Our rehabilitation research group wants a soft robotic glove for people whose hand stays clenched after a stroke. They can close the hand but can't open it, so the glove only has to open it, for the right hand. We'll build about 40 a year for our own experiments. It must fit over an adult hand that takes a size 8 glove, hold the wrist raised by 15 to 25 degrees, and move each of the five digits on its own. From half closed to straight, I want at least 80 degrees summed over a finger's joints and 70 over the thumb's. With the digit straight there must still be 0.22 N m at the knuckle. Opening should take two to four seconds.

Our control case stands beside the patient. It gives air at 3 bar through one 4 mm tube per digit. Nothing electric goes on the arm, and if the air goes off the hand must be free to close. What's worn may weigh 400 g at most, and apart from the tubes and whatever bundles them nothing may reach more than 270 mm behind the wrist, or it gets in the elbow's way. If somebody's fingers are held shut with all five channels at full pressure, nothing may break. Stiffness differs from patient to patient, so the therapist has to be able to trim each digit alone, with the glove on, so that none gets bent backwards. Sessions last half an hour on warm skin, so it has to breathe.

Our own orthotics workshop will make it. At 40 a year we can't make moulding tools, and one technician does all the assembly.

**Design reasoning**

**What opening a clenched hand asks for**

The patient's own flexors close the hand, so each digit needs a pull in one direction only. Two cases set the sizes. The first is the end of the stroke: 0.22 N m at a straight knuckle, where many soft air actuators are weakest. The second is all five digits held shut at full pressure, which lifts the hand into the splint.

**Lines along the fingers, muscles on the forearm**

Inflating pads in the palm could push the fingers open, but they fill the space into which the hand must close. I put the actuators on the back of the forearm, and one line runs from each to its fingertip. The fingers then carry only small guides.

A 10 mm air cylinder would give 0.3 MPa x 79 mm² = 24 N less its rod's share, which is enough. But it needs a barrel, piston, rod and two ends, all of which count against 400 g. A braided air muscle is a hose with two plugs, and it pulls hardest when the hand is most closed. I choose the muscle.

The line runs about 16 mm from the joint centres. A finger's 27.5 mm of line therefore gives 27.5 / 16 = 1.72 rad, or about 99 degrees. A further 4.5 mm is a reserve for the line's stretch, so the full stroke is 32 mm. A full fist, at some 200 degrees, would take 56 mm of line and, with the same reserve, about 230 mm of active muscle. With some 60 mm of end fittings, that doesn't fit in 270 mm. So the glove lets the hand close only about halfway.

**Is the pull enough at the end?**

The braid goes from 20 degrees vented to 46 degrees at full stroke, and cos 46 / cos 20 = 0.74. So 122 mm of active muscle shortens by 32 mm. It is then 11.6 mm across. Its ideal pull is π/4 x (11.6 / sin 46)² x 0.3 x (3 cos² 46 - 1) = 27 N. Bladder and braid take part of that. I estimate 16 N at the end and 84 N at the start, with 14 N and 58 N left in the line after the cap's friction.

At 19 mm from the knuckle, the least of the five digits, 14 N gives 266 N mm against 220. A line lying on the thumb's leather, about 12.5 mm out, would give only 175. That is why the line runs through raised studs: their eyes stand 6 mm above the leather, and 5 mm on the fingertips. At the four finger knuckles the splint's front edge holds the line up, and the studs keep it clear of the middle joints.

The line is bought 0.7 mm fluorocarbon. A knot in it holds 140 N, against the muscle's peak of 84 N.

**Ends that hold, caps that slide**

Each aluminium plug has a groove and a ridge for the braid, and two barbs for the silicone bladder. A crimped stainless ferrule wedges the braid against the ridge, so the pull bypasses the soft bladder. The rear plug sits in a printed PETG holder and takes a bought push-in fitting. I size this anchor for 100 N.

The front plug is pinned in a nylon cap, which slides in a 14.2 mm bore with at least 12 mm of guide. One PETG bridge holds all five bores. A key on the cap ends the pay-out, and its cross pin ends the pull, so a torn line can't let a muscle run free.

In the cap's nose sits a hollow M6 adjuster that holds the line's stopper knot. It lets out up to 5 mm and still has about 4 mm of thread engaged. The nylon grips it, so it needs no lock nut.

**Two shells and a wrist that must not give**

The splint is two shells of 2.5 mm PETG, one on the forearm and one on the hand, joined by two printed stays. A single shell with its crown running over the wrist would be stiffer. But then the wrist angle is fixed in the forming model, while here another pair of stays changes it. For a research group that is worth more.

The price is that the stays carry the whole wrist load. With all digits blocked, the hand pushes up with about 170 N, some 50 mm ahead of the gap: 8.5 N m. The stays are 28 mm wide, and thickest in the middle at 7.5 and 7 mm. I estimate 16 MPa in the thumb-side stay, against about 17 that printed PETG bears for good.

The same load pulls on the wrist strap. The shell pivots on the foam near its rear end, 150 mm behind that strap, and the load acts about 80 mm ahead of it: 170 x 230 / 150 = 260 N, or 130 N on each side. Through 20 mm of bare webbing, a wrist some 55 mm wide would feel 260 / (20 x 55) = 0.24 MPa. So a padded plate, 50 mm long and 2.5 mm thick, lies between strap and wrist and brings that down to 0.095 MPa. It stands out 15 mm on both sides of the webbing, which bends it with about 10 MPa. Across the wrist it fares worse. The webbing pulls about 41 mm from the middle and each half of the wrist presses about 14 mm from it, so 130 x 27 = 3500 N mm bend the plate with 3500 / (50 x 2.5² / 6) = 67 MPa. PETG can't bear that, so the plate must be made of aluminium.

Vents of 1 mm, about 7 mm apart, let the skin breathe. Foam covers the fasteners inside.

**Carrying the pull into a soft glove**

The glove is a bought leather sports glove. A stud riveted straight to leather would tip over, so nine studs stand on nylon saddles inside the stalls, lined with foam. The other ten stand on five nylon thimbles cemented over the fingertips, which spread the line's pull. The four finger lines cross the hand shell's front edge in grooves with a 4 mm radius; the thumb's line passes beside the shell.

**Making 40 a year without moulds**

The shells are formed over an arm model, so their flanks lean in by about 3 degrees to come off it. A router trims and perforates them from five directions. The wrist plate is bent from sheet too. Bridge, holders, stays and collars are printed in PETG. Caps, saddles and thimbles are sintered from nylon powder, since they slide or have thin curved walls. Plugs, adjusters, studs and flange nuts are turned from bar. Webbing and foam are cut to length.

**Air**

A filled muscle holds about 8 ml, which is 32 ml of free air at 3 bar. Over 3.2 s that is 0.6 l/min, little for a 2.4 mm air way. The five tubes are tied together behind the splint. With the air off, the muscles vent and the flexors draw them out again.

**Assembly and service**

Each muscle is crimped on the bench, where its bladder can be seen, and leak-tested. It goes into its holder, then through the bridge from the rear, and is pinned to its cap at the front. Bridge and holders are screwed to the forearm shell. Then come the stays, the studded glove, the straps and the padding. The wrist plate is stiff, so it and its pad are slid in from the rear and cemented once their strap is riveted on. The lines are tied last, on the wearer's hand, with each digit straight and its cap 4.5 mm short of the stop. A new line needs only its adjuster out and two knots.

**Check against the brief**

- Opening range: met by calculation. Index, middle and ring reach 99 degrees and the little finger about 93, against 80, and the thumb 79 against 70. How a patient's joints share this is to be tested.
- Torque of 0.22 N m: to be tested. The 21 % margin must also cover friction in the groove and studs; at a friction of 0.2, a total wrap of 55 degrees uses it up.
- Two to four seconds: to be tested with the control case. At 10 mm/s a finger is straight after 2.8 s.
- Wrist angle: met, 20 degrees as drawn, against 15 to 25.
- Mass: missed, by my estimate. With all PETG at the 0.8 g/cm³ of a sparse print, the sum is 343 g. But shells and wrist plate are solid sheet of 1.27 g/cm³, and their 115 cm³ add 54 g. That makes 397 g. In aluminium the wrist plate's 9.1 cm³ add 13 g, which makes 410 g, and the aluminium stays asked for below add more. Where the shells can lose sheet has to be worked out. Printed solid, bridge and holders would add another 32 g, so both get a sparse core, to be tried under the blocked load.
- Reach behind the wrist: met, 238 mm to the shell's rear edge. Only the tubes and their cable tie go further.
- Each digit on its own: met, since each has its own muscle, line and tube.
- Air supply and nothing electric: met, with 3 bar through one 4 mm tube per digit and only air parts on the arm.
- Free to close with the air off: met only in part. The caps' keys stop a finger at about 99 degrees of bend, so a full fist is missed. The control case must also vent the muscles. No longer muscle fits, so I ask the group: is half closed enough with the air off?
- Trimming each digit: met by calculation. With the digit straight a cap can run on by 4.5 mm, and its adjuster lets out 5. That leaves 0.5 mm for the knots, so a line tied too short by more than that must be tied anew.
- All digits blocked: missed. The thumb-side stay has almost no margin, and the wrist strap will press hard. A stay that snaps would let the wrist be bent back, so both must be made of aluminium strip, thinner than the print but somewhat heavier, with two rivets in each shell, since the hand could tip round a single one. Each stay takes about half of the 170 N, some 63 mm ahead of its rivet in the forearm shell. Of two rivets there, the front one bears these 85 N and its share of the 85 x 63 = 5400 N mm as well. A 3 mm rivet in 2.5 mm sheet bears only some 3 x 2.5 x 17 = 128 N for good. A 6 mm one bears 255 N, and two of these must stand 5400 / (255 - 85) = 32 mm apart. The wrist strap's two rivets are 3 mm as well and bear 130 N each, so they too must be 6 mm ones. The printed stays end 14 mm past their rivets, and beyond that the thumb's opening and the wrist strap are in the way. The new stays' shape and rivet places therefore have to be worked out, and the model below doesn't have them yet. Its wrist plate is still PETG, too, and its strap rivets are still 3 mm. Under the wrist plate the 0.095 MPa are still about six times the blood pressure, so the therapist must vent a blocked hand at once; how long the skin bears it is to be tested. The therapist may be late, so the control case must vent by itself when the digits don't move; I ask the group whether it can. No patient may wear the glove before that is settled, and before the new stays, the thicker rivets and the aluminium plate are in and have stood the blocked load.
- Breathing: vented shells and perforated leather, though the wrist plate is closed; comfort over half an hour is to be tested.
- Glove size 8: met as drawn, since the glove is bought in that size and the hand shell is drawn round it. But saddles and lining take 1.9 mm inside the finger stalls, so the fit is to be tested on a hand.
- 40 a year in your workshop: no piece needs a moulding tool, but it isn't shown that one technician can assemble them all. The first glove's assembly has to be timed. Can the workshop sinter nylon and turn metal, or may those pieces be bought in?

Two more weak spots remain. The printed thumb-side stay leaves only 1 to 1.6 mm for its 2 mm pad, so the aluminium one must be thin enough to leave all 2. And a finger bent past about 50 degrees at its middle joint, with the line let out, brings the line down onto the leather. How much higher the collars beside that joint must be has to be worked out.

design.py (build123d, millimetres) builds the pieces and their assembly, and ends with product, the parts list, where each made piece names the folder of its shop programs. Part 1 of 3:

FILE: design.py
"""Pneumatic finger-extension glove for a right hand: five braided air muscles on a wrist splint pull five lines along the digits."""
import cmath
import functools
import math
from collections import namedtuple

from build123d import *


# ---- Splint. x runs from the wrist to the elbow, the thumb lies toward -y.
WALL, WALL_OVER = 2.5, 0.12  # the formed sheet may come out that much thicker, and saddles leave room for it
DRAFT = 0.06  # lean of the shells' flanks
VENT_D, VENT_PITCH, VENT_MARGIN = 1, 7, 3
VENT_INDEX = 45
WRIST_LIFT, WRIST_ROLL = 20, -5
Splint = namedtuple("Splint", "place fullness rows thumb_side far_side")  # rows: x, y0, y1, height; sides: trim line (x, z, corner radius)
FOREARM = Splint(
    Pos(0, 0, 35), 2.25,
    ((-18, -52, 49, 44), (5, -46, 44, 43), (28, -41.5, 40.5, 43), (55, -39, 39, 44), (90, -42, 42, 48),
     (130, -45, 45, 53), (170, -47, 47, 56), (210, -47, 47, 57), (250, -45, 45, 56)),
    ((3, 64, 0), (3, 39, 25), (-1, 26, 25), (-1, 0, 5), (184, 0, 25), (238, 47, 12), (238, 64, 0)),
    ((3, 64, 0), (3, 36, 15), (-11, 24, 10), (-11, 0, 5), (192, 0, 25), (238, 47, 12), (238, 64, 0)))
HAND = Splint(
    Pos(0, -7, 26) * Rot(Y=WRIST_LIFT) * Rot(X=WRIST_ROLL), 2.9,
    ((-110, -48, 46.5, 48.5), (-85, -49, 46.5, 47), (-60, -49, 47.5, 45.5), (-35, -48.5, 50, 45), (-15, -44, 52.5, 46), (4, -39, 54, 48)),
    ((-98, 56, 0), (-98, 0, 5), (-71, 0, 4), (-63, 22, 12), (-40, 22, 12), (-31, 0, 4), (-6, 0, 4), (-18, 31, 15), (-29, 39, 7), (-29, 56, 0)),
    ((-98, 56, 0), (-98, 44, 20), (-89, 3, 5), (-18, 3, 5), (-29, 33, 15), (-29, 56, 0)))
STAY_W, STAY_T, STAY_GRIP = 28, 4.5, 3
STAY_BELLY, STAY_BELLY_L = {"Thumb-side": 3, "Far-side": 2.5}, 12  # a stay is that much thicker in the middle, and skived toward both ends, where the wrist comes close
STAYS = {"Thumb-side": (10, -76, -3), "Far-side": (14, 70, -13)}  # rivet on the forearm shell (x, angle from the crown), x of the gap
GROOVES = {"Index": (-98, -35), "Middle": (-98, -4), "Ring": (-98, 22), "Little": (-93, 60)}  # x and angle at which each line crosses the hand shell's front edge
GROOVE_D, GROOVE_R, GROOVE_SLOPES = 4, 4, (15, 55)  # a round groove whose floor curves down over the edge, between these slopes
PAD_T, STAY_PAD_T, HEAD_PAD_D = 3, 2, 14  # foam covers the stays, and every rivet, nut and screw inside the shells
Pad = namedtuple("Pad", "shell place width angles thickness", defaults=[PAD_T])  # angles at which it lies on the shell
# The hand shell rises toward its front edge and leaves 3 mm or more over the straight fingers; its two pads stand 1 mm past that edge
PADS = {"Bridge": Pad(FOREARM, Pos(89, 0, 0), 18, (-50, -17, 17, 50)), "Holder": Pad(FOREARM, Pos(192, 0, 0), 22, (-66, -33, 0, 33, 66)),
        "Hand": Pad(HAND, Pos(-70, 0, 0) * Rot(Y=2), 61, (-52, -34, -12, 10, 30), 4),
        "Knuckle": Pad(HAND, Pos(-77, 0, 0) * Rot(Y=-12), 24, (50, 64, 78))}

# ---- Straps: each is riveted on the far side, passes under the limb, doubles back through a ring and closes on its hook tape.
WEB_W, WEB_T, HOOK_T = 20, 1.2, 1.0
RING_WIRE, RING_PITCH, RING_SPAN, RING_R, RING_GAP = 2.5, 8, 23, 2.5, 0.2  # half-hard wire; pitch and span on its centre line
FOLD_R = (RING_WIRE + WEB_T) / 2
TAB_T = 2 * WEB_T + 0.05
TAB_HEAD, TAB_REACH = 9, 13  # from the rivet to the tab's end, and to the ring
STITCH_D, STITCH_BOX = 0.5, (12, 16)
RIVET_HOLE, RIVET_CAP, RIVET_HEAD, RIVET_POST = 3.2, 9, 7, 2.4
RIVET_CROWN, RIVET_SPREAD, RIVET_SPREAD_T = 1.1, 3.7, 0.6  # the post meets the cap's crown and spreads under it
RIVET_POSTS = {"Short": (8, 5.1), "Middle": (9, 5.7), "Long": (11, 8)}  # length as sold, and grip as set: each has 1.8 or more to spread
# near, far: angles from the crown; under: arcs (y, z, radius); tail: the free end, if it stands off
Strap = namedtuple("Strap", "shell place near swing far under tail", defaults=[None] * 3)
STRAPS = {
    "Forearm": Strap(FOREARM, Pos(152, 0, 0), -76, 10, (62, 84), ((15, 1, 33), (-13, 1, 33)), (64, 32)),
    "Wrist": Strap(FOREARM, Pos(42, 0, 0), -52, 20, (56, 84), ((22, 0, 19), (-22, -1, 19)), (50, 26)),
    "Hand": Strap(HAND, Pos(-30, 0, 0) * Rot(Z=9), -64, 10, (55, 84), ((43, 0, 9), (-35, -1, 8)), None),
    "Web": Strap(HAND, Pos(-87, 0, 0) * Rot(Y=12) * Rot(Z=-4), -65, 5),
}
# The web strap is straight webbing like the others. It leaves its ring in front of the thumb and winds round the hand on a slant, so that it crosses
# the palm behind the knuckles: it lies flat on the palm
WEB_LEAVE, WEB_BEND_R, WEB_END = 25, 4, (-60, 75)  # its angle to the ring; x and angle of its far rivet
WEB_PALM, WEB_EDGE = Pos(-72, 0, -11) * Rot(Y=26) * Rot(X=4), Pos(-64, 40, -3) * Rot(Y=-10) * Rot(X=18)
WEB_HOOK_AT, WEB_HOOK_L = 3, 55
PALM_PAD_AT, PALM_PAD_SPAN, PALM_PAD_W, PALM_PAD_T = (47, -2), 8, 24, 20  # fills the hollow of the palm
WEB_PAD_W, WEB_PAD_LEGS, WEB_PAD_AT = 22, (20, 8), (-89, -82)  # x and angle at which it reaches up inside the shell
WRIST_PLATE_W, WRIST_PLATE_T, WRIST_PLATE_TURN = 50, WALL, 45  # spreads the wrist strap's pull, and turns up by that angle at both sides
SEAM_INSET, SEAM_RUN = 2, 4  # the seams along a strap's edges, where they show at its ring

# ---- Glove. It is bought whole and punched for the studs; it is drawn as worn, in one piece for each phalanx
LEATHER = 0.8
PALM_ROWS = ((26, -0.5, 46.5, 28.5, 22, 3), (17, -1, 46, 28.5, 22.5, 3), (8, -1.5, 46, 29, 23.5, 3), (-10, -4, 47, 32, 24.5, 4), (-28, -7.5, 52, 35.5, 26, 7), (-44, -7, 60.5, 37.5, 23, 8),
             (-54, -5.5, 66, 36, 20, 8), (-60, -6, 69, 32, 14, 11), (-62, -6, 70, 27, 7, 13))  # x, y, z, half width, half height, roll
CLOSURE_T, CLOSURE_AT, CLOSURE_SIZE = 1.5, (-4, -1.5), (34, 50)
SEAM_ANGLE, SEAM_RISE, WELT_ANGLE, WELT_H = 46, 0.03, 3, 0.35
PORE_D, PORE_PITCH, PORE_ROWS, THUMB_PORES = 1.0, 9, (-90, -30, 30, 90), (24, 32)
THIMBLE_T, THIMBLE_SLANT, THIMBLE_PLAY, NAIL_WINDOW, TIP_WINDOW, TIP_WINDOW_ANGLE = 1.5, 15, 0.1, (4.5, 6), (11, 3.5), 50
THIMBLE_SLIT = 1.5  # along the palm side, so that it springs open on a thicker finger
BOSS_TOP, BOSS_H = THIMBLE_T + 2 * THIMBLE_PLAY, 2.6  # the flat seats of a thimble's collars, above the leather
Tip = namedtuple("Tip", "length root end")  # the last phalanx: length and radii
TIPS = {"Finger": Tip(29, 8.7, 7.3), "Little": Tip(28, 8, 7), "Thumb": Tip(29, 10, 8)}
TIP_STUDS = (6, 8)  # from the last joint, and from the tip
Digit = namedtuple("Digit", "knuckle spread rise roll twist bones radii bends studs tip root stroke")
DIGITS = {  # bends: flexion of each joint as drawn; stroke: line paid out, and drawn in until the digit is straight
    "Thumb": Digit((-50, -54.5, 46), 35, -10, -60, 0, (31,), (12.5,), (10, 8), (7,), "Thumb", (-31, -24, 50), (-17, 5)),
    "Index": Digit((-66, -29, 77.5), 7.5, 13, 12, -12, (36, 22), (10.7, 10.4), (7, 13, 7), (26, 10), "Finger", (-42, -25, 67), (-20, 7.5)),
    "Middle": Digit((-67, -9, 82.5), 6, 13, 11, 4, (41, 23), (10.7, 10.4), (7, 13, 7), (31, 9), "Finger", (-42, -7, 71), (-20, 7.5)),
    "Ring": Digit((-66, 10, 77), 2.5, 13, 15, 0, (37, 23), (10, 9.8), (7, 13, 7), (27, 12), "Finger", (-42, 11, 66), (-20, 7.5)),
    "Little": Digit((-64, 23, 61), -0.5, 7, 17, 25, (31, 17), (9, 8.7), (7, 13, 7), (27, 8), "Little", (-42, 20, 55), (-17, 7)),
}
COLLAR_D, COLLAR_H, COLLAR_ROOF = 8.5, 4.5, 1  # high enough for the line to clear the knuckles over the whole stroke
TIP_COLLAR_H = 1.8
TIP_COLLAR_TOP = BOSS_TOP + TIP_COLLAR_H
STUD_HEAD, STUD_HEAD_T, STUD_NECK, STUD_NECK_H, STUD_FOOT, STUD_FOOT_T, STUD_EDGE = 8, 1.1, 3.6, 2, 5.6, 0.5, 0.6
CHIN_R, CHIN_RISE = 1, 0.3  # the head's underside curves up to its rim, where a line that comes down from the hand shell slides
CHIN_FLAT = STUD_HEAD - 2 * math.sqrt(CHIN_RISE * (2 * CHIN_R - CHIN_RISE))
STUD_SHANK, STUD_GRIP, STUD_BORE, STUD_BORE_AT, ROLL_D, ROLL_T = 2.5, 2.5, 1.6, 2.2, 4, 0.4  # a semi-tubular rivet, knurled against turning
STUD_TAIL, STUD_LEAD = 1.5, 0.2  # what stands out of the grip before it is rolled over
POST_D, ROLL_ROOM = 6, 4.4  # the post of saddle or thimble, which enters the collar, and its hollow for the stud's rolled end
SADDLE_R, SADDLE_T, SADDLE_SIZE, LINING_T, LINING_L, LINING_ARC = 9, 0.9, (11, 13), 1, 12, 100  # spreads a stud's push over the back of the finger
NUT_D, NUT_T, NUT_RIM, NUT_HOLE, NUT_H = 7, 1.0, 0.5, 4, 2.4  # flange nut in the forearm shell
NUT_BARREL, KNURL_DEPTH = NUT_HOLE + 0.05, 0.15
LINE_D, LINE_HOLE, LINE_MOUTH, SPOT_DEPTH = 0.7, 1.2, 1.8, 0.2
KNOT_D, KNOT_TURNS, KNOT_TAIL = 2.8, 6, 5
KNOT_L, KNOT_AT = KNOT_TURNS * LINE_D, STUD_HEAD / 2 + 0.2  # a fingertip's knot lies just behind the last stud's head
EYE_Z, STUD_TOP = STUD_FOOT_T + STUD_NECK_H / 2, STUD_FOOT_T + STUD_NECK_H + STUD_HEAD_T
STUD_EYE = Pos(0, 0, EYE_Z) * Rot(Y=90)

# ---- Muscles, drawn filled, as they hold the hand nearly open. Vented, a finger's muscle rests 20 mm longer and 5.8 across, with its braid at 20 degrees.
# The sleeve is cut to that vented length, and the bladder to the filled one: paid out, it is stretched by a fifth, which keeps the line taut.
# Air drives the whole stroke, 32 of 122 mm. The braid lies at 38 degrees as drawn, and at 46
# (11.6 across) at the end. At 3 bar, less what bladder and braid take, it pulls 84 N at rest, 40 N as drawn and 16 N at the end.
# The cap's friction in the bridge (0.25) leaves about 58, 36 and 14 N of that in the line. With the digit straight the line passes 19 mm or more
# from the knuckle, which gives 270 N mm.
PRESSURE, PULL_RATED, PULL_PEAK, LINE_SPEED = 3, 16, 84, 10  # bar, N, N, mm/s
RESERVE = 4.5  # a cap runs on so far after its digit is straight: the line stretches 2.5 mm against a finger's tone, and 4 at the rated pull
KNUCKLE_TORQUE, ANCHOR_PROOF, SHELL_LOAD = 220, 100, 170  # N mm against a finger's tone; N on a muscle's anchor; N with which all five lift the hand into its shell
MUSCLE_D, SLEEVE_BORE, BLADDER_D, BLADDER_BORE = 10, 9, 4.8, 4  # the bladder is Shore 20 A; it is drawn at its free diameter
VENTED_D = 5.8  # the sleeve is measured and cut while it is drawn down to this
NECK_T, NECK_L, FLARE_L = 0.55, 9.5, 14  # the sleeve is drawn down onto bladder and plug at both ends
MUSCLE_ENDS = (19, 19)  # straight at the front and at the rear
CURVES = {"Finger": (820, 6), "Thumb": (430, 12), "Little": (435, 10)}  # radius and angle of the arc in which each lies
Muscle = namedtuple("Muscle", "curve tip yaw pitch roll cap key")  # key: the angle from the crown at which its cap's key stands
CAP_L, LITTLE_CAP_L = 46, 37  # from stop to stop, 12 mm or more of each cap's skirt lies in its bore
MUSCLES = {
    "Thumb": Muscle("Thumb", (47, -27.5, 77.5), -7, 4, -20, CAP_L, 10),
    "Index": Muscle("Finger", (50, -15, 84.5), -8, 6, 63, CAP_L, 28),
    "Middle": Muscle("Finger", (48, 0, 87), -2, 8.5, 45, CAP_L, 46),
    "Ring": Muscle("Finger", (49, 15.5, 84.5), 4.5, 8, 12, CAP_L, 64),
    "Little": Muscle("Little", (57, 29, 77), 9.5, 1, 0, LITTLE_CAP_L, 160),
}
# From a plug's shoulder: a groove and a ridge that anchor the bare braid, then two barbs that only seal the bladder
ANCHOR_D, ANCHOR_L, RIDGE_D, RIDGE_END, BLADDER_AT = 4.2, 2, 5.2, 3.4, 3.8
BARB_D, BARB_ROOT, BARB_NOSE, BARB_L, BARB_LAND, BARB_GAP, BARBS_AT = 4.5, 4.1, 3.5, 9, 0.3, 0.8, (4.8, 7)
RIDGE_H = (RIDGE_D - ANCHOR_D) / 2
# Uncrimped, the ferrule slides over barbs, bladder and braid (6.3 across) and over the front plug's stem with 0.4 of play or more.
# As crimped, it squeezes braid and bladder by a quarter, and its lip is narrower than the ridge
FERRULE_BORE, FERRULE_LIP, FERRULE_WALLS, FERRULE_L, FERRULE_AT, FERRULE_TUBE = 5.85, 5, (0.68, 0.77), 10, 0.3, (8, 6.8)
BELL_AT, BELL_L = 7.5, 1  # its mouth stays uncrimped, so that its edge doesn't cut the swelling braid
STEM_D, STEM_L = 6.4, 5  # the front plug's plain stem, which is pinned in the cap
PIN_D, PIN_L, PIN_WALL, PIN_SLIT = 2, 14, 0.4, 0.3  # ISO 8752 spring pin
KEY_L, KEY_W, KEY_R = 6, 4, 8.6  # on the cap's tail; key and pin stand out to the same radius
PLUG_AF, PLUG_D, PLUG_L, PLUG_BEVEL, SPIGOT_D, SPIGOT_EDGE, AIR_BORE = 9, 10.6, 4, 0.9, 8.4, 0.15, 2.4  # rear plug
CHAMFER = 0.3  # of the small round pieces
PORT_D, PORT_PITCH, PORT_DEPTH, PORT_DRILL, PORT_DRILL_DEPTH = 5, 0.8, 4.8, 4.2, 6.1  # M5 x 0.8 port with a flat sealing face 8.1 across
SEAL_D, SEAL_BORE, SEAL_T = 10, 5.7, 1  # bonded seal for M5, whose steel ring also bears on the holder's web
CAP_D, CAP_NOSE, CAP_NOSE_AT, CAP_NOSE_L, CAP_SHOULDER = 13.6, 8.5, 3, 8, 13  # lengths from the adjuster's face
ADJUSTER_HEAD, ADJUSTER_HEAD_L = 6.6, 2
ADJUSTER_D, ADJUSTER_PITCH, ADJUSTER_L, ADJUSTER_RUNOUT, ADJUSTER_LEAD = 6, 1, 13, 1.5, 0.6  # M6
CHAMBER_D, CHAMBER_L, ADJUSTER_HOLE, ADJUSTER_MOUTH, MOUTH_ANGLE = 3.2, 8, 1, 2.4, 60  # the room for the line's knot, and the line's way out
MOUTH_SLOPE = math.tan(math.radians(MOUTH_ANGLE / 2))
CAP_BORE, CAP_RELIEF, CAP_RELIEF_L, PRINT_PLAY = 11.8, 6.4, 0.8, 0.2  # the relief clears the run-out of the adjuster's thread
CAP_SEAT, PIN_AT = ADJUSTER_L + STEM_L, ADJUSTER_L + STEM_L / 2
# Bought push-in fitting for 4 mm tube, and the holder that takes it
FITTING_HEX, FITTING_L, FITTING_STUD, RELEASE_D, RELEASE_L, TUBE_D, TUBE_DEPTH = 8, 11.5, 4, 9, 3, 4, 9
HOLDER_L, HOLDER_W, HOLDER_MOUTH, HOLDER_WEB_AT, HOLDER_WEB, HOLDER_SOCKET = 30, 17, 11.2, 20, 2.4, SEAL_D + 2 * PRINT_PLAY
HOLDER_TAPER, HOLDER_DEPTH, HOLDER_ROUNDS = 11, 18, (1.5, 2.5)
EAR_AT, EAR_OUT, EAR_W, EAR_L, EAR_T, ARCH_BACK, ARCH_H = 16, 11.5, 8, 11, 2.8, 5, 6
CLAMP_AT, CLAMP_BOSS = 25.5, 7
INSERT_D, INSERT_L, INSERT_TOP = 3.5, 3, 9.3  # the heat-set insert is drawn at the size of its hole, into whose wall its 3.9 knurl melts
PORT_FACE = PLUG_L + HOLDER_WEB + 2 * PRINT_PLAY  # the fitting clamps its seal on the plug, never on the web
DRILL_POINT = 1 / math.tan(math.radians(59))
SCREW_D, SCREW_PITCH, SCREW_HEAD, SCREW_CLEAR, SCREW_PILOT = 2.5, 0.45, 4.7, 2.7, 2.1  # M2.5, ISO 7046 heads
SINK_D = SCREW_HEAD + 0.3
EAR_SCREW_L, FORMING_SCREW_L, CLAMP_SCREW_L = 6, 8, 10

# ---- Bridge over the muscles' fronts
ROOF_R, ROOF_T, ROOF_SLOPE, ROOF_CROWN = 54, 2, 10, (61, 0, 99)
BRIDGE_ENDS = ((57, 39.5, 37.5, 50), (93, 46.5, 38, 58))  # x and half width at the eaves, half width and z at the foot
EAVES_Z, BRIDGE_LEAN, LEG_T, MOUTH_R = 77, 7, 2.4, 1
COMB_T, SLIDE_PLAY, GROOVE_FLARES = 33, 0.3, (1.5, 3)  # the comb fills the bridge from the rear; its grooves for key and pin widen toward their mouths
STOP_PLAY = 0.1  # for the printed layers on the grooves' ends
COMB_WINDOW = 6  # the bores of thumb and index lie too close for a wall between them
BRIDGE_SCREWS = ((90, -11), (90, 9))  # x, angle from the crown
FOOT_AT, FOOT_ANGLE, FOOT_SIZE = 71, 61, (14, 12)  # each leg's screw
LABEL_AT, LABEL_W, LABEL_ARC, LABEL_T = 18, 19, 64, 1

# ---- Air tubes
TIE_AT, TIE_WAY, TIE_W, TIE_T = (283, -11, 84), (1, 0, -0.2), 3.6, 1
TUBE_BORE, BUNDLE_R = 2.5, 3.45
TUBE_VIA = {"Thumb": (249, -41, 76), "Index": (248, -18, 95), "Middle": (244, 0, 100), "Ring": (242, 16, 90), "Little": (241, 32, 70)}
TUBE_END, TUBE_END_WAY = (340, -14, 66), (1, -0.2, -0.6)  # the tubes run on to the control case

BLUE, SHELL_BLUE, WEB_BLUE, TAN = "#1c35a8 plastic", "#2c52b4 plastic", "#1b2670 fabric", "#c49a6c foam"


# ---------------------------------------------------------------- Surfaces and paths
def oval(half, high, fullness, angle):
    """A point of a superellipse, at an angle from its crown."""
    s, c = math.sin(math.radians(angle)), math.cos(math.radians(angle))
    r = (abs(s) ** fullness + abs(c) ** fullness) ** (-1 / fullness)
    return half * r * s, high * r * c


@functools.cache
def mould_of(fullness, rows, depth, skirt):
    sections = []
    for k, (x, y0, y1, high) in enumerate(rows):
        x += depth * ((k == len(rows) - 1) - (k == 0))
        crown = [oval((y1 - y0) / 2 - depth, high - depth, fullness, a) for a in range(-90, 91, 15)]
        low = skirt + depth
        points = [(crown[0][0], -low), *crown, (crown[-1][0], -low)]
        points = [Vector(x, (y0 + y1) / 2 + y * (1 - DRAFT * z / abs(crown[0][0])), z) for y, z in points]
        sections.append(Wire([Edge.make_spline(points, parameters=list(range(len(points)))), Edge.make_line(points[-1], points[0])]))
    return Solid.make_loft(sections)


def form(shell, depth=0):
    """What lies within a shell's outer face, or within the face that far below it; it runs on below the rim."""
    return mould_of(shell.fullness, shell.rows, depth, 10 - depth / 2)


@functools.cache
def skin_of(fullness, rows, depth):
    return max(mould_of(fullness, rows, depth, 10 - depth / 2).faces(), key=lambda f: f.area)


def strike(shell, start, way, depth=0):
    """Where a ray from inside meets a shell's face, and the normal there."""
    start, way = Vector(start), Vector(way).normalized()
    hits = skin_of(shell.fullness, shell.rows, depth).find_intersection_points(Axis(start, way))
    point, normal = max(hits, key=lambda h: (h[0] - start).dot(way))
    return point, normal * math.copysign(1, normal.dot(way))


def frame(origin, up, along=(1, 0, 0)):
    up = Vector(up).normalized()
    return Plane(origin, x_dir=Vector(along) - up * up.dot(Vector(along)), z_dir=up).location


def at(place, x=0, y=0, z=0):
    return (place * Pos(x, y, z)).position


def way(place, x=0, y=0, z=0):
    return at(place, x, y, z) - place.position


def fan(angle):
    return Vector(0, math.sin(math.radians(angle)), math.cos(math.radians(angle)))


def spot(shell, x, angle):
    """A place on a shell's outer face, with z along the normal."""
    return frame(*strike(shell, (x, 0, 0), fan(angle)))


def below(shell, place, radius):
    """How far under a place a flat head of that radius bears on the shell's inner face."""
    rim = [place * Rot(Z=a) * Pos(radius, 0, -10) for a in range(0, 360, 45)]
    return max(10 - (strike(shell, p.position, way(p, z=1), WALL)[0] - p.position).length for p in rim)


def inner_mouth(shell, place):
    """Where the hole at a place comes out on the shell's inner face, with z toward the arm."""
    return place * Pos(0, 0, -below(shell, place, 0)) * Rot(X=180)


def belt(circles):
    """The straights (from, to) of a band that runs round circles (centre, radius; positive turns left), as complex numbers."""
    runs = []
    for (a, ra), (b, rb) in zip(circles, circles[1:]):
        heading = cmath.rect(1, cmath.phase(b - a) - math.asin((rb - ra) / abs(b - a)))
        runs.append((a - 1j * ra * heading, b - 1j * rb * heading))
    return runs


def band(circles, thickness):
    """The side view of such a band."""
    runs, xy = belt(circles), lambda p: (p.real, p.imag)
    with BuildSketch() as side:
        with BuildLine():
            for off in (thickness / 2, -thickness / 2):
                edge = [(a + (n := 1j * off * (b - a) / abs(b - a)), b + n) for a, b in runs]
                for a, b in edge:
                    Line(xy(a), xy(b))
                for (a, b), (c, _) in zip(edge, edge[1:]):
                    TangentArc(xy(b), xy(c), tangent=xy(b - a))
            for p, q in (runs[0], runs[-1][::-1]):
                n = 0.5j * thickness * (q - p) / abs(q - p)
                Line(xy(p + n), xy(p - n))
        make_face()
    return side.sketch


# A band that winds on a slant: a start (x along it, z square to it), bends, and a last straight.
Ribbon = namedtuple("Ribbon", "start bends run_out")
Bend = namedtuple("Bend", "run angle radius skew")  # a straight, then a turn toward +z about a line that lies skew to the square


def past(place, bend, share=1):
    """The place on a ribbon's middle line, so far through its next bend."""
    turn, radius = bend.angle * share, math.copysign(bend.radius, bend.angle)
    drift = -math.radians(turn) * radius * math.tan(math.radians(bend.skew))
    return place * Pos(bend.run, 0, 0) * Rot(Z=bend.skew) * Pos(0, drift, radius) * Rot(Y=-turn) * Pos(0, 0, -radius) * Rot(Z=-bend.skew)


def onto(place, face, radius):
    """The bend that takes a ribbon from a place onto a plane face."""
    point, normal = at(place.inverse() * face), way(place.inverse() * face, z=1)
    turn, skew = math.acos(normal.Z), math.atan(normal.Y / normal.X)
    return Bend(point.dot(normal) / normal.X - radius * math.tan(turn / 2) / math.cos(skew), -math.copysign(math.degrees(turn), normal.X), radius, math.degrees(skew))


def make_ribbon(ribbon, width, thickness):
    def section(place, skew=0):
        return Wire.make_rect(thickness, width / math.cos(math.radians(skew)), Plane(place * Rot(Z=skew) * Rot(Y=90)))

    place, last = ribbon.start, section(ribbon.start)
    with BuildPart() as wound:
        for bend in ribbon.bends:
            turn = [section(past(place, bend, k / 8), bend.skew) for k in range(9)]
            add([Solid.make_loft([last, turn[0]], ruled=True), Solid.make_loft(turn)])
            place, last = past(place, bend), turn[-1]
        add(Solid.make_loft([last, section(place * Pos(ribbon.run_out, 0, 0))], ruled=True))
    return wound.part


def arc_path(radius, angle, run_out):
    """A band's path over the top of a circle, with a short straight at each end."""
    half = math.radians(angle / 2)
    return [(1j * cmath.rect(1, half) * complex(radius, run_out), 0), (0j, -radius), (1j * cmath.rect(1, -half) * complex(radius, -run_out), 0)]


def across(place):
    """A band's own frame in a section across the limb: x to the far side, y up."""
    return place * Plane.YZ.location


def touch(shell, place, angle, depth=0):
    """Where a band in a section touches a shell: the point, the normal, and the shell's slope across the band."""
    point, normal = strike(shell, place.position, way(place, *fan(angle)), depth)
    local = across(place).inverse()
    p, n = at(local, *point), way(local, *normal)
    return complex(p.X, p.Y), complex(n.X, n.Y) / math.hypot(n.X, n.Y), abs(n.Z)


def hugging(tangents, flat):
    """The arcs that join tangents (point, normal) in turn, clockwise, and leave a straight at each."""
    arcs = []
    for (p, n), (q, m) in zip(tangents, tangents[1:]):
        turn = cmath.phase(n / m)
        first = ((q - p) / m).real / math.sin(turn)
        corner = p - 1j * n * first
        reach = min(first, abs(q - corner)) - flat
        radius = reach / math.tan(turn / 2)
        arcs.append((corner + 1j * n * reach - n * radius, -radius))
    return arcs


def rounded(corners):
    """The arcs of a trim line (x, z, corner radius), as circles for belt()."""
    points = [complex(x, z) for x, z, _ in corners]
    circles = [(points[0], 0)]
    for a, b, c, (_, _, radius) in zip(points, points[1:], points[2:], corners[1:]):
        turn, heading = cmath.phase((c - b) / (b - a)), (b - a) / abs(b - a)
        circles.append((b + heading * complex(-radius * math.tan(abs(turn) / 2), math.copysign(radius, turn)), math.copysign(radius, turn)))
    return circles + [(points[-1], 0)]


@functools.cache
def trim_face(corners):
    runs, xy = belt(rounded(corners)), lambda p: (p.real, p.imag)
    with BuildSketch(Plane.XZ) as side:
        with BuildLine():
            for a, b in runs + [(runs[-1][1], runs[0][0])]:
                Line(xy(a), xy(b))
            for (a, b), (c, _) in zip(runs, runs[1:]):
                TangentArc(xy(b), xy(c), tangent=xy(b - a))
        make_face()
    return side.sketch.face()


# ---------------------------------------------------------------- Straps
Lacing = namedtuple("Lacing", "tab ring end strap hook")


@functools.cache
def lacing(name):
    """A strap's parts in its section: places of the tab's rivet, the ring and the far rivet, and the paths of webbing and hook tape."""
    s = STRAPS[name]
    seat = lambda p, n, slope, give=WEB_T / 3: (p + n * max(0, slope * WEB_W / 2 - give), n)
    place = lambda p, n, along: frame((p.real, p.imag, 0), (n.real, n.imag, 0), (along.real, along.imag, 0))
    tab, out = seat(*touch(s.shell, s.place, s.near), WEB_T / 8)
    bar = tab + out * complex(FOLD_R + WEB_T / 2, TAB_REACH)
    hang = 1j * out * cmath.rect(1, math.radians(s.swing))
    fold = bar + hang * RING_PITCH
    near = place(tab, out, 1j * out), place((bar + fold) / 2, -1j * hang, hang)
    if not s.under:
        return Lacing(*near, *slant_lacing(near[1]))
    flanks = [touch(s.shell, s.place, a) for a in s.far]
    (end, up), rim = [seat(p, n, max(slope for _, _, slope in flanks)) for p, n, _ in flanks]
    flank = hugging([(p + n * WEB_T / 2, n) for p, n in ((end, up), rim)], RIVET_CAP / 2)
    under = [(complex(y, z), -r) for y, z, r in s.under]
    back = lambda gap: [(c, gap - r) for c, r in under[::-1]]
    strap = [(end + up * complex(WEB_T / 2, TAB_HEAD), 0), *flank, *under, (fold, FOLD_R)]
    outer = back(WEB_T + HOOK_T)
    outer, tail = (outer, complex(*s.tail)) if s.tail else (outer[:1], belt(outer)[0][1])
    runs = belt([(fold, FOLD_R), *outer, (tail, 0)])
    inward = lambda p, run: p + 0.5j * (WEB_T + HOOK_T) * (run[1] - run[0]) / abs(run[1] - run[0])
    hook = [(inward(runs[1][0], runs[1]), 0), *back((WEB_T + HOOK_T) / 2)[1:len(outer)], (inward(tail, runs[-1]), 0)]
    return Lacing(*near, place(end, up, -1j * up), strap + outer + [(tail, 0)], hook)


def slant_lacing(ring):
    """The web strap's far rivet, and its webbing and hook tape as ribbons."""
    local, layer = strap_frame("Web").inverse(), WEB_T + HOOK_T
    palm_face, flank = local * WEB_PALM, local * spot(HAND, *WEB_END) * Pos(0, 0, WEB_T / 2) * Rot(X=180)
    places, bends = [ring * Pos(RING_PITCH / 2, 0, 0) * Rot(X=180) * Rot(Y=-WEB_LEAVE) * Pos(0, 0, FOLD_R)], []
    for face in (palm_face, local * WEB_EDGE, flank):
        bends.append(onto(places[-1], face, WEB_BEND_R))
        places.append(past(places[-1], bends[-1]))
    reach = at(places[-1].inverse() * flank).X
    runs = [bend.run for bend in bends] + [reach + TAB_HEAD]
    fold = Bend(runs[0], -180, FOLD_R, 0)
    folded = past(places[0] * Rot(Z=180), fold._replace(run=0))
    back = onto(folded, palm_face * Pos(0, 0, -layer) * Rot(X=180), WEB_BEND_R + layer)
    hook = places[1] * Pos(WEB_HOOK_AT, 0, -layer / 2)
    strap = Ribbon(places[-1] * Pos(runs[-1], 0, 0) * Rot(Z=180), [bend._replace(run=run) for bend, run in zip(bends, runs[1:])][::-1] + [fold, back],
                   at(past(folded, back).inverse() * hook, WEB_HOOK_L).X)
    return places[-1] * Pos(reach, 0, WEB_T / 2) * Rot(Y=180), strap, Ribbon(hook, [], WEB_HOOK_L)


def strap_frame(name):
    return across(STRAPS[name].place)


def make_webbing(path, thickness):
    """A band of a strap's width along a path in its section, or along a ribbon."""
    if isinstance(path, Ribbon):
        return make_ribbon(path, WEB_W, thickness)
    with BuildPart() as webbing:
        extrude(band(path, thickness), WEB_W / 2, both=True)
    return webbing.part


def make_strap(name):
    with BuildPart() as strap:
        add(make_webbing(lacing(name).strap, WEB_T))
        with Locations(lacing(name).end):
            Cylinder(RIVET_HOLE / 2, 3 * WEB_T, mode=Mode.SUBTRACT)
    return strap.part


def make_hook_tape(name):
    return make_webbing(lacing(name).hook, HOOK_T)


def on_run(run, along, lift):
    """A place beside a band's straight, so far along it: on its left, or on its right if lift is negative."""
    heading = (run[1] - run[0]) / abs(run[1] - run[0])
    point, up = run[0] + heading * complex(along, lift), 1j * heading * lift
    return frame((point.real, point.imag, 0), (up.real, up.imag, 0), (heading.real, heading.imag, 0))


def tail_stitches(name):
    """On the hook tape, near the strap's free end."""
    return on_run(belt(lacing(name).hook)[-1][::-1], TAB_HEAD, -HOOK_T / 2)


def fold_run(name):
    """A strap's straight just past its ring."""
    return belt(lacing(name).strap)[len(STRAPS[name].under) + 2]


def fold_stitches(name):
    run = fold_run(name)
    return on_run(run, abs(run[1] - run[0]) / 2, -WEB_T / 2)


def fold_frame(name):
    """On the outside of a strap, where it comes off its ring."""
    path = lacing(name).strap
    if isinstance(path, Ribbon):
        return functools.reduce(past, path.bends[:-1], path.start) * Pos(0, 0, WEB_T / 2)
    return on_run(fold_run(name), 0, -WEB_T / 2)


TAB_PATH = [(complex(-TAB_HEAD, WEB_T / 2), 0), (complex(TAB_REACH, WEB_T / 2 + FOLD_R), FOLD_R),
            (complex(TAB_REACH - 6, TAB_T - WEB_T / 2 + FOLD_R), -FOLD_R), (complex(-TAB_HEAD, TAB_T - WEB_T / 2), 0)]
PATCH_PATH = [(complex(x, TAB_T - WEB_T / 2), 0) for x in (-TAB_HEAD, TAB_HEAD)]


def make_ring_tab():
    """Webbing folded round the ring's bar; the rivet stands along y at the origin."""
    with BuildPart() as tab:
        extrude(band(TAB_PATH, WEB_T), WEB_W / 2, both=True)
        Cylinder(RIVET_HOLE / 2, 6 * WEB_T, rotation=(90, 0, 0), mode=Mode.SUBTRACT)
    return tab.part


def make_strap_patch():
    """Doubles the strap under its far rivet."""
    with BuildPart() as patch:
        extrude(band(PATCH_PATH, WEB_T), WEB_W / 2, both=True)
        Cylinder(RIVET_HOLE / 2, 6 * WEB_T, rotation=(90, 0, 0), mode=Mode.SUBTRACT)
    return patch.part


def make_stitching():
    with BuildPart() as thread:
        with BuildSketch():
            RectangleRounded(STITCH_BOX[0] + STITCH_D, STITCH_BOX[1] + STITCH_D, 1)
            RectangleRounded(STITCH_BOX[0] - STITCH_D, STITCH_BOX[1] - STITCH_D, 1 - STITCH_D, mode=Mode.SUBTRACT)
        extrude(amount=STITCH_D)
    return thread.part


def make_edge_seam():
    """The thread along a strap's edge, round the fold at its ring."""
    r = FOLD_R + WEB_T / 2
    with BuildPart() as thread:
        extrude(band([(complex(-r, -r - STITCH_D), 0), (-1j * r, -r), (complex(SEAM_RUN, 0), 0)], STITCH_D), STITCH_D / 2, both=True)
    return thread.part


def make_ring():
    x, y = RING_PITCH / 2, RING_SPAN / 2
    with BuildPart() as ring:
        with BuildLine():
            FilletPolyline((-x, RING_GAP / 2), (-x, y), (x, y), (x, -y), (-x, -y), (-x, -RING_GAP / 2), radius=RING_R)
        with BuildSketch(Plane((-x, RING_GAP / 2, 0), z_dir=(0, 1, 0))):
            Circle(RING_WIRE / 2)
        sweep()
    return ring.part


def on_palm_run(along, forward=0):
    """On the web strap's inner face, so far across the palm from the thumb side."""
    return lacing("Web").hook.start * Pos(along - WEB_HOOK_AT, forward, HOOK_T / 2 + WEB_T)


def web_pad_path():
    """Lines the web strap where it turns round the hand, and reaches up inside the shell."""
    start = on_palm_run(WEB_PAD_LEGS[0]) * Pos(0, 0, PAD_T / 2) * Rot(Z=180)
    wall = strap_frame("Web").inverse() * inner_mouth(HAND, spot(HAND, *WEB_PAD_AT)) * Pos(0, 0, PAD_T / 2)
    return Ribbon(start, [onto(start, wall, WEB_BEND_R + PAD_T / 2)], WEB_PAD_LEGS[1])


def make_web_pad():
    return make_ribbon(web_pad_path(), WEB_PAD_W, PAD_T)


def wrist_layer(depth, thickness):
    """Follows the wrist strap under the wrist, so far inside its inner face."""
    (a, ra), (b, rb) = [(complex(y, z), r - WEB_T / 2 - depth - thickness / 2) for y, z, r in STRAPS["Wrist"].under]
    far, near = [cmath.rect(1, math.radians(angle)) for angle in (WRIST_PLATE_TURN - 90, -WRIST_PLATE_TURN - 90)]
    path = [(a + far * complex(ra, 1), 0), (a, -ra), (b, -rb), (b + near * complex(rb, -1), 0)]
    with BuildPart() as layer:
        extrude(band(path, thickness), WRIST_PLATE_W / 2, both=True)
    return layer.part


def make_wrist_plate():
    return wrist_layer(0, WRIST_PLATE_T)


def make_wrist_pad():
    return wrist_layer(WRIST_PLATE_T, PAD_T)


def make_flat_pad(span, width, thickness):
    """Foam with round ends, whose centres lie a span apart."""
    with BuildPart() as pad:
        with BuildSketch():
            if span:
                SlotCenterToCenter(span, width)
            else:
                Circle(width / 2)
        extrude(amount=thickness)
    return pad.part


def make_palm_pad():
    return make_flat_pad(PALM_PAD_SPAN, PALM_PAD_W, PALM_PAD_T)


def make_head_pad():
    return make_flat_pad(0, HEAD_PAD_D, PAD_T)


def make_stay_pad(name):
    return stay_layer(name, -STAY_PAD_T)


def pad_path(name):
    shell, place, _, angles, thickness = PADS[name]
    tangents = [(p - n * thickness / 2, n) for p, n, _ in (touch(shell, place, a, WALL) for a in angles)]
    (p, n), (q, m) = tangents[0], tangents[-1]
    return [(p + 3j * n, 0), *hugging(tangents, thickness * 0.6), (q - 3j * m, 0)]


def make_pad(name):
    with BuildPart() as pad:
        extrude(band(pad_path(name), PADS[name].thickness), PADS[name].width / 2, both=True)
    return pad.part


def make_rivet_cap():
    r, room, ledge = RIVET_POST / 2, RIVET_SPREAD / 2, RIVET_CROWN - RIVET_SPREAD_T
    with BuildPart() as cap:
        with BuildSketch(Plane.XZ):
            with BuildLine():
                Polyline((0, RIVET_CROWN), (room, RIVET_CROWN), (room, ledge), (r, ledge), (r, -3.4), (1.5, -3.4), (1.5, 0), (RIVET_CAP / 2, 0), (RIVET_CAP / 2, 0.5))
                TangentArc((0, 1.6), (RIVET_CAP / 2, 0.5), tangent=(1, 0))
                Line((0, 1.6), (0, RIVET_CROWN))
            make_face()
        revolve(axis=Axis.Z)
    return cap.part


def make_rivet_post(size):
    """As set: its hollow end has spread inside the cap."""
    reach = RIVET_POSTS[size][1] + RIVET_CROWN
    with BuildPart() as post:
        Cylinder(RIVET_HEAD / 2, 0.6, align=(Align.CENTER, Align.CENTER, Align.MAX))
        Cylinder(RIVET_POST / 2, reach, align=(Align.CENTER, Align.CENTER, Align.MIN))
        with Locations((0, 0, reach)):
            Cylinder(RIVET_SPREAD / 2, RIVET_SPREAD_T, align=(Align.CENTER, Align.CENTER, Align.MAX))
    return post.part


def stay_rivets(name):
    """A stay's two rivets, each in the frame of its shell."""
    laced = lacing("Hand")
    return spot(FOREARM, *STAYS[name][:2]), strap_frame("Hand") * (laced.tab if name == "Thumb-side" else laced.end)


@functools.cache
def stay_frame(name):
    """Midway between a stay's rivets, level with the ends of its back; and their distance."""
    a, b = [shell.place * rivet * Pos(0, 0, -below(shell, rivet, 0) - STAY_T) for shell, rivet in zip((FOREARM, HAND), stay_rivets(name))]
    along = (a.position - b.position).normalized()
    up = way(a, z=1) + way(b, z=1)
    return frame((a.position + b.position) / 2, up - along * up.dot(along), along), (a.position - b.position).length


def stay_back(name):
    """(x, z) along a stay's back, from end to end over its belly."""
    end, low = (stay_frame(name)[1] + STAY_W) / 2, -STAY_BELLY[name]
    return [(-end, 0), (-STAY_BELLY_L / 2, low), (STAY_BELLY_L / 2, low), (end, 0)]


def stay_layer(name, thickness):
    """A layer with a stay's outline that follows its back: above it, or below if the thickness is negative."""
    back = stay_back(name)
    with BuildPart() as layer:
        with BuildSketch(Plane.XZ):
            Polygon(*back, *[(x, z + thickness) for x, z in back[::-1]], align=None)
        extrude(amount=STAY_W, both=True)
        with BuildSketch():
            SlotCenterToCenter(stay_frame(name)[1], STAY_W)
        extrude(amount=2 * STAY_W, both=True, mode=Mode.INTERSECT)
    return layer.part


def stay_seat(shell, rivet):
    return rivet * Pos(0, 0, -below(shell, rivet, 0) - STAY_GRIP)


def make_stay(name):
    """Bridges the wrist inside both shells; it is cemented and riveted to each."""
    local, gap = stay_frame(name)[0].inverse(), STAYS[name][2]
    halves = []
    for shell, keep in ((FOREARM, Keep.TOP), (HAND, Keep.BOTTOM)):
        with BuildPart() as half:
            add(stay_layer(name, STAY_W))
            add(local * shell.place * form(shell, WALL), mode=Mode.INTERSECT)
            split(bisect_by=Plane(local * Plane.YZ.offset(gap).location), keep=keep)
        halves.append(half.part)
    with BuildPart() as stay:
        add(halves)
        split(bisect_by=Plane(local * FOREARM.place), keep=Keep.TOP)  # flush with the forearm shell's rim
        with Locations(*[local * shell.place * stay_seat(shell, rivet) for shell, rivet in zip((FOREARM, HAND), stay_rivets(name))]):
            Cylinder(RIVET_HOLE / 2, STAY_W, mode=Mode.SUBTRACT)
            Cylinder(RIVET_HEAD / 2 + 0.4, STAY_T + STAY_BELLY[name], align=(Align.CENTER, Align.CENTER, Align.MAX), mode=Mode.SUBTRACT)
    return stay.part


# ---------------------------------------------------------------- Muscles. Each is built along +x from its front, and bows toward -z.
def cap_frame(digit):
    """On the adjuster's face; the cap's key stands toward +z, its pin toward -y."""
    m = MUSCLES[digit]
    return Pos(m.tip) * Rot(Z=m.yaw) * Rot(Y=-m.pitch) * Rot(X=-m.key)


def hose_frame(digit):
    m = MUSCLES[digit]
    return cap_frame(digit) * Pos(CAP_SEAT, 0, 0) * Rot(X=m.key + m.roll)


def hose_end(curve):
    radius, angle = CURVES[curve]
    return Pos(MUSCLE_ENDS[0], 0, -radius) * Rot(Y=angle) * Pos(MUSCLE_ENDS[1], 0, radius)


def plug_frame(digit):
    """The hose's rear end."""
    return hose_frame(digit) * hose_end(MUSCLES[digit].curve)


@functools.cache
def holder_frame(digit):
    """The middle of the holder's mouth, with z square to the shell."""
    mouth = plug_frame(digit) * Pos(PORT_FACE - HOLDER_WEB - HOLDER_WEB_AT, 0, 0)
    middle, along = at(FOREARM.place.inverse() * mouth, HOLDER_L / 2), way(mouth, x=1)
    _, normal = strike(FOREARM, (middle.X, 0, 0), (0, middle.Y, middle.Z))
    return frame(mouth.position, normal - along * normal.dot(along), along)


@functools.cache
def holder_screws(digit):
    """On the forearm shell's outer face: under the holder's ear, under its rear end, and opposite the ear."""
    place = FOREARM.place.inverse() * holder_frame(digit)
    return [frame(*strike(FOREARM, at(place, x, y, -25), way(place, z=1)), way(place, x=1)) for x, y in ((EAR_AT, -EAR_OUT), (CLAMP_AT, 0), (EAR_AT, EAR_OUT))]


def make_hose(curve, outside, bore, short=0):
    radius, angle = CURVES[curve]
    with BuildPart() as hose:
        with BuildLine(Plane.XZ):
            Line((short, 0), (MUSCLE_ENDS[0], 0))
            arc = JernArc((MUSCLE_ENDS[0], 0), (1, 0), radius, -angle)
            PolarLine(arc @ 1, MUSCLE_ENDS[1] - short, -angle)
        with BuildSketch(Plane.YZ.offset(short)):
            Circle(outside / 2)
            Circle(bore / 2, mode=Mode.SUBTRACT)
        sweep()
    return hose.part


def make_bladder(curve):
    return make_hose(curve, BLADDER_D, BLADDER_BORE, BLADDER_AT)


def sleeve_length(curve):
    """As cut: from plug to plug, with the cap paid out to its stop."""
    radius, angle = CURVES[curve]
    paid_out = min(travel(digit)[0] for digit, muscle in MUSCLES.items() if muscle.curve == curve)
    return sum(MUSCLE_ENDS) + radius * math.radians(angle) - paid_out


def make_sleeve(curve):
    with BuildPart() as neck:
        with BuildSketch():
            inside = [(0, ANCHOR_D / 2), (ANCHOR_L, ANCHOR_D / 2), (ANCHOR_L + RIDGE_H, BLADDER_D / 2), (NECK_L, BLADDER_D / 2)]
            Polygon(*inside, (FLARE_L, SLEEVE_BORE / 2), (FLARE_L, MUSCLE_D / 2), *[(x, r + NECK_T) for x, r in inside[::-1]], align=None)
        revolve(axis=Axis.X)
    with BuildPart() as sleeve:
        add(make_hose(curve, MUSCLE_D, SLEEVE_BORE, FLARE_L))
        with Locations(Location(), hose_end(curve) * Rot(Z=180)):
            add(neck.part)
    return sleeve.part


def barb_profile():
    """(radius, z) from the shoulder at z = 0 to the tip: groove, ridge and barbs. Each barb drops steeply toward the shoulder."""
    points = [(ANCHOR_D / 2, 0), (ANCHOR_D / 2, ANCHOR_L), (RIDGE_D / 2, ANCHOR_L + RIDGE_H), (RIDGE_D / 2, RIDGE_END)]
    for z in BARBS_AT:
        points += [(BARB_ROOT / 2, z - BARB_GAP), (BARB_ROOT / 2, z), (BARB_D / 2, z), (BARB_D / 2, z + BARB_LAND)]
    return points + [(BARB_NOSE / 2, BARB_L)]


def line_hole(d, mouth, neck):
    """A cross hole along z through a neck, chamfered at both mouths so that it doesn't cut the line."""
    with BuildPart() as hole:
        Cylinder(d / 2, neck)
        with Locations(*[Rot(X=turn) * Pos(0, 0, neck / 2 - SPOT_DEPTH) for turn in (0, 180)]):
            Cylinder(mouth / 2, SPOT_DEPTH, align=(Align.CENTER, Align.CENTER, Align.MIN))
            Cone(0, mouth / 2, mouth / 2 * DRILL_POINT, align=(Align.CENTER, Align.CENTER, Align.MAX))
    return hole.part


def make_front_plug():
    with BuildPart() as plug:
        with BuildSketch(Plane.XZ):
            Polygon((0, -STEM_L), (STEM_D / 2 - CHAMFER, -STEM_L), (STEM_D / 2, CHAMFER - STEM_L), (STEM_D / 2, 0), *barb_profile(), (0, BARB_L), align=None)
        revolve(axis=Axis.Z)
        with Locations((0, 0, PIN_AT - CAP_SEAT)):
            Cylinder(PIN_D / 2, 2 * STEM_D, rotation=(90, 0, 0), mode=Mode.SUBTRACT)
    return plug.part


def make_rear_plug():
    """Its hexagon lies in the holder's pocket, so that the fitting can be tightened with one spanner."""
    floor = PORT_DRILL_DEPTH - PORT_FACE
    with BuildPart() as plug:
        with BuildSketch(Plane.XZ):
            Polygon((PORT_D / 2, -PORT_FACE), (SPIGOT_D / 2 - SPIGOT_EDGE, -PORT_FACE), (SPIGOT_D / 2, SPIGOT_EDGE - PORT_FACE), (SPIGOT_D / 2, -PLUG_L),
                    (PLUG_D / 2 - PLUG_BEVEL, -PLUG_L), (PLUG_D / 2, PLUG_BEVEL - PLUG_L), (PLUG_D / 2, 0), *barb_profile(), (AIR_BORE / 2, BARB_L),
                    (AIR_BORE / 2, floor + (PORT_DRILL - AIR_BORE) / 2 * DRILL_POINT), (PORT_DRILL / 2, floor),
                    (PORT_DRILL / 2, PORT_DEPTH - PORT_FACE), (PORT_D / 2, PORT_DEPTH - PORT_FACE), align=None)
        revolve(axis=Axis.Z)
        with BuildSketch():
            RegularPolygon(PLUG_AF / 2, 6, major_radius=False)
        extrude(amount=BARB_L, both=True, mode=Mode.INTERSECT)
    return plug.part


def make_ferrule():
    """As crimped. Its lip, at z = 0, presses the braid into the plug's groove; a pull wedges it against the ridge."""
    lip, (wall, lip_wall), (tube, bore) = ANCHOR_L - FERRULE_AT - 0.2, FERRULE_WALLS, FERRULE_TUBE
    lengths = ((FERRULE_LIP, lip_wall, (0, lip)), (FERRULE_BORE, wall, (lip + RIDGE_H, BELL_AT)), (bore, (tube - bore) / 2, (BELL_AT + BELL_L, FERRULE_L)))
    inside = [(d / 2, t, z) for d, t, ends in lengths for z in ends]
    with BuildPart() as ferrule:
        with BuildSketch(Plane.XZ):
            Polygon(*[(r + t, z) for r, t, z in inside], *[(r, z) for r, _, z in inside[::-1]], align=None)
        revolve(axis=Axis.Z)
    return ferrule.part


PIN_END = Pos(0, -KEY_R, PIN_AT) * Rot(X=90)  # in the cap, with z along the pin and outward

def make_cap(length=CAP_L):
    """Its nose is tapped for the adjuster, in a hole of the thread's core size, and takes the front plug's stem behind it.
    Its skirt slides in the bridge and shields the muscle. The key on its tail ends the pay-out, and the end of the plug's pin ends the pull."""
    with BuildPart() as cap:
        with BuildSketch(Plane.XZ):
            socket, core, relief = (STEM_D + PRINT_PLAY) / 2, (ADJUSTER_D - ADJUSTER_PITCH) / 2, CAP_NOSE_AT + CAP_RELIEF_L
            Polygon((CAP_RELIEF / 2, CAP_NOSE_AT), (CAP_NOSE / 2, CAP_NOSE_AT), (CAP_NOSE / 2, CAP_NOSE_L), (CAP_D / 2, CAP_SHOULDER),
                    (CAP_D / 2, length - 0.6), (CAP_D / 2 - 0.15, length), (CAP_BORE / 2 + 0.15, length), (CAP_BORE / 2, length - 0.6),
                    (CAP_BORE / 2, CAP_SEAT + BARB_L), (socket, CAP_SEAT), (socket, ADJUSTER_L), (core, ADJUSTER_L),
                    (core, relief), (CAP_RELIEF / 2, relief), align=None)
        revolve(axis=Axis.Z)
        with Locations((-KEY_R, 0, length)):
            Box(KEY_R - CAP_BORE / 2 - CHAMFER, KEY_W, KEY_L, align=(Align.MIN, Align.CENTER, Align.MAX))
        with Locations(PIN_END):
            Hole(PIN_D / 2)
    return cap.part


def make_little_cap():
    return make_cap(LITTLE_CAP_L)


def make_cap_pin():
    with BuildPart() as pin:
        Cylinder(PIN_D / 2, PIN_L, align=(Align.CENTER, Align.CENTER, Align.MAX))
        chamfer(pin.edges().filter_by(GeomType.CIRCLE), PIN_WALL / 2)
        Hole(PIN_D / 2 - PIN_WALL)
        Box(PIN_D, PIN_SLIT, 2 * PIN_L, align=(Align.MIN, Align.CENTER, Align.CENTER), mode=Mode.SUBTRACT)
    return pin.part


def make_adjuster():
    """A hollow screw with a knurled head, in which the line's stopper knot bears. It is drawn home on the plug, and lets out up to 5 mm of line.
    The cap's nylon closes in behind the tap and grips it, as a lock nut does."""
    r, head, hole, floor = ADJUSTER_D / 2, ADJUSTER_HEAD / 2, ADJUSTER_HOLE / 2, ADJUSTER_L - CHAMBER_L
    with BuildPart() as adjuster:
        with BuildSketch(Plane.XZ):
            Polygon((hole, (ADJUSTER_MOUTH / 2 - hole) / MOUTH_SLOPE), (ADJUSTER_MOUTH / 2, 0), (head - CHAMFER, 0), (head, CHAMFER), (head, ADJUSTER_HEAD_L),
                    (r, ADJUSTER_HEAD_L), (r, ADJUSTER_L - ADJUSTER_LEAD), (r - ADJUSTER_LEAD, ADJUSTER_L), (CHAMBER_D / 2, ADJUSTER_L),
                    (CHAMBER_D / 2, floor), (hole, floor - (CHAMBER_D / 2 - hole) * DRILL_POINT), align=None)
        revolve(axis=Axis.Z)
    return adjuster.part


def make_stopper_knot():
    """A barrel of turns along x, drawn as rings"""
    with BuildPart() as knot:
        with BuildSketch():
            with BuildLine():
                r = (KNOT_D - LINE_D) / 2
                Polyline((0, r), (0, 0), (KNOT_L, 0), (KNOT_L, r))
                for k in range(KNOT_TURNS):
                    SagittaArc((k * LINE_D, r), ((k + 1) * LINE_D, r), 0.4 * LINE_D)
            make_face()
        revolve(axis=Axis.X)
    return knot.part


def make_tip_knot():
    """A uni knot: its noose is drawn tight round the last stud's neck, which stands along z; barrel and tail lie toward the wrist."""
    throat, r = complex(-KNOT_AT - LINE_D, 0.7 * LINE_D), (STUD_NECK + LINE_D) / 2
    (a, b), (c, d) = [[(p.real, p.imag) for p in run] for run in belt([(throat.conjugate(), 0), (0j, r), (throat, 0)])]
    with BuildPart() as knot:
        with BuildLine():
            leg = Line(a, b)
            ThreePointArc(b, (r, 0), c)
            Line(c, d)
        with BuildSketch(Plane(leg @ 0, z_dir=leg % 0)):
            Circle(LINE_D / 2)
        sweep()
        with Locations((-KNOT_AT - KNOT_L, 0, 0)):
            add(make_stopper_knot())
        with Locations(Pos(LINE_D - KNOT_AT - KNOT_L, 0, 0) * Rot(X=-90)):
            Cylinder(LINE_D / 2, KNOT_TAIL, align=(Align.CENTER, Align.CENTER, Align.MIN))
    return knot.part


def make_seal():
    with BuildPart() as seal:
        with BuildSketch():
            Circle(SEAL_D / 2)
            Circle(SEAL_BORE / 2, mode=Mode.SUBTRACT)
        extrude(amount=SEAL_T)
    return seal.part


def make_fitting():
    """Straight push-in fitting, M5 to 4 mm tube; its sealing face is at z = 0."""
    with BuildPart() as body:
        with BuildSketch():
            RegularPolygon(FITTING_HEX / 2, 6, major_radius=False, rotation=30)
        extrude(amount=FITTING_L)
        Cylinder(PORT_D / 2, FITTING_STUD, align=(Align.CENTER, Align.CENTER, Align.MAX))
        with Locations((0, 0, FITTING_L)):
            Hole(TUBE_D / 2 - 0.02, TUBE_DEPTH)
            Hole(3, 4)
        with Locations((0, 0, FITTING_L - 3)):  # the groove in which the release collar's barb sits
            Cylinder(3.4, 2, mode=Mode.SUBTRACT)
        Hole(1.25)
    return body.part


def make_release_collar():
    with BuildPart() as collar:
        Cylinder(2.95, RELEASE_L + 3, align=(Align.CENTER, Align.CENTER, Align.MAX))
        with Locations((0, 0, -RELEASE_L - 2)):
            Cone(2.95, 3.35, 1, align=(Align.CENTER, Align.CENTER, Align.MAX))
        Cylinder(RELEASE_D / 2, RELEASE_L - 1, align=(Align.CENTER, Align.CENTER, Align.MAX))
        fillet(collar.edges().filter_by(GeomType.CIRCLE).group_by(SortBy.RADIUS)[-1], 0.7)
        Hole(TUBE_D / 2 + 0.03)
    return collar.part


def make_screw(length):
    """Countersunk, with a cross recess; the head's face is at z = 0."""
    with BuildPart() as screw:
        with BuildSketch(Plane.XZ):
            r = SCREW_D / 2
            Polygon((0, 0), (0, -length), (r - 0.25, -length), (r, 0.25 - length), (r, r - SCREW_HEAD / 2 - 0.15), (SCREW_HEAD / 2, -0.15), (SCREW_HEAD / 2, 0), align=None)
        revolve(axis=Axis.Z)
        with BuildSketch(Plane.XZ):
            Polygon((-1.4, 0), (-0.4, -1.2), (0.4, -1.2), (1.4, 0), align=None)
        slot = extrude(amount=0.3, both=True, mode=Mode.SUBTRACT)
        add(slot.rotate(Axis.Z, 90), mode=Mode.SUBTRACT)
    return screw.part


def make_insert():
    with BuildPart() as insert:
        with BuildSketch():
            Circle(INSERT_D / 2)
            Circle(SCREW_D / 2, mode=Mode.SUBTRACT)
        extrude(amount=-INSERT_L)
    return insert.part


def make_holder(digit):
    """The muscle's seal bears on the back of the web, and the clamp screw keeps the fitting from working loose; the foot is a saddle on the shell."""
    local, r = holder_frame(digit).inverse() * FOREARM.place, HOLDER_W / 2
    ear, under, opposite = [local * screw for screw in holder_screws(digit)]
    hip = cmath.rect(r, -math.radians(HOLDER_TAPER))
    foot = hip.real - (HOLDER_DEPTH + hip.imag) * math.tan(math.radians(HOLDER_TAPER))
    with BuildPart() as holder:
        with BuildSketch(Plane.YZ):
            Circle(r)
            Polygon((-hip.real, hip.imag), (-foot, -HOLDER_DEPTH), (foot, -HOLDER_DEPTH), (hip.real, hip.imag), align=None)
        extrude(amount=HOLDER_L)
        for end, radius in zip((0, -1), HOLDER_ROUNDS):
            fillet(holder.edges().filter_by(lambda e: e.center().Z > 1 - HOLDER_DEPTH).group_by(Axis.X)[end], radius)
        with Locations((CLAMP_AT, 0, INSERT_TOP)):
            Cylinder(CLAMP_BOSS / 2, INSERT_TOP / 2, align=(Align.CENTER, Align.CENTER, Align.MAX))
        flanks = [ear, opposite * Rot(Z=180)] if digit == "Thumb" else [ear]  # an arch in the flank clears an ear's screw
        with BuildSketch(*[Plane(flank * Pos(0, ARCH_BACK, 0) * Rot(X=90)) for flank in flanks]):
            Ellipse(EAR_W, ARCH_H)
        extrude(amount=EAR_W, mode=Mode.SUBTRACT)
        with BuildSketch(Plane(ear).offset(EAR_T)):
            with Locations((0, EAR_L / 2 - 3.5)):
                RectangleRounded(EAR_W, EAR_L, 2)
        extrude(amount=-2 * EAR_T)
        add(local * form(FOREARM, -WALL_OVER), mode=Mode.SUBTRACT)
        with BuildSketch(Plane.XY):
            back = HOLDER_WEB_AT + HOLDER_WEB
            Polygon((0, 0), (HOLDER_L, 0), (HOLDER_L, HOLDER_SOCKET / 2 + CHAMFER), (HOLDER_L - 1, HOLDER_SOCKET / 2), (back, HOLDER_SOCKET / 2), (back, SPIGOT_D / 2 + 0.15),
                    (HOLDER_WEB_AT, SPIGOT_D / 2 + 0.15), (HOLDER_WEB_AT, HOLDER_MOUTH / 2 - PLUG_BEVEL), (HOLDER_WEB_AT - PLUG_BEVEL, HOLDER_MOUTH / 2),
                    (4, HOLDER_MOUTH / 2), (0, HOLDER_MOUTH / 2 + 0.6), align=None)
        revolve(axis=Axis.X, mode=Mode.SUBTRACT)
        with BuildSketch(Plane.YZ.offset(HOLDER_WEB_AT)):
            Circle(HOLDER_MOUTH / 2 + 0.5)
            RegularPolygon(PLUG_AF / 2 + PRINT_PLAY, 6, major_radius=False, mode=Mode.SUBTRACT)
        extrude(amount=-PLUG_L)
        with Locations(ear * Pos(0, 0, EAR_T)):
            Cylinder(SCREW_CLEAR / 2, 4 * EAR_T, mode=Mode.SUBTRACT)
            Cone(0, SINK_D / 2, SINK_D / 2, align=(Align.CENTER, Align.CENTER, Align.MAX), mode=Mode.SUBTRACT)
        with Locations(under * Pos(0, 0, 4)):
            Cylinder(SCREW_PILOT / 2, 10, mode=Mode.SUBTRACT)
        with Locations((CLAMP_AT, 0, INSERT_TOP)):
            CounterBoreHole(SCREW_CLEAR / 2, INSERT_D / 2, INSERT_L, INSERT_TOP)
    return holder.part


def roof_frame():
    """On the axis of the bridge's roof, under its front edge."""
    return Pos(ROOF_CROWN) * Rot(Y=-ROOF_SLOPE) * Pos(0, 0, -ROOF_R)


BRIDGE = Pos(BRIDGE_ENDS[1][0], 0, EAVES_Z) * Rot(Y=BRIDGE_LEAN)  # the middle of its rear face at the eaves, with x square to that face
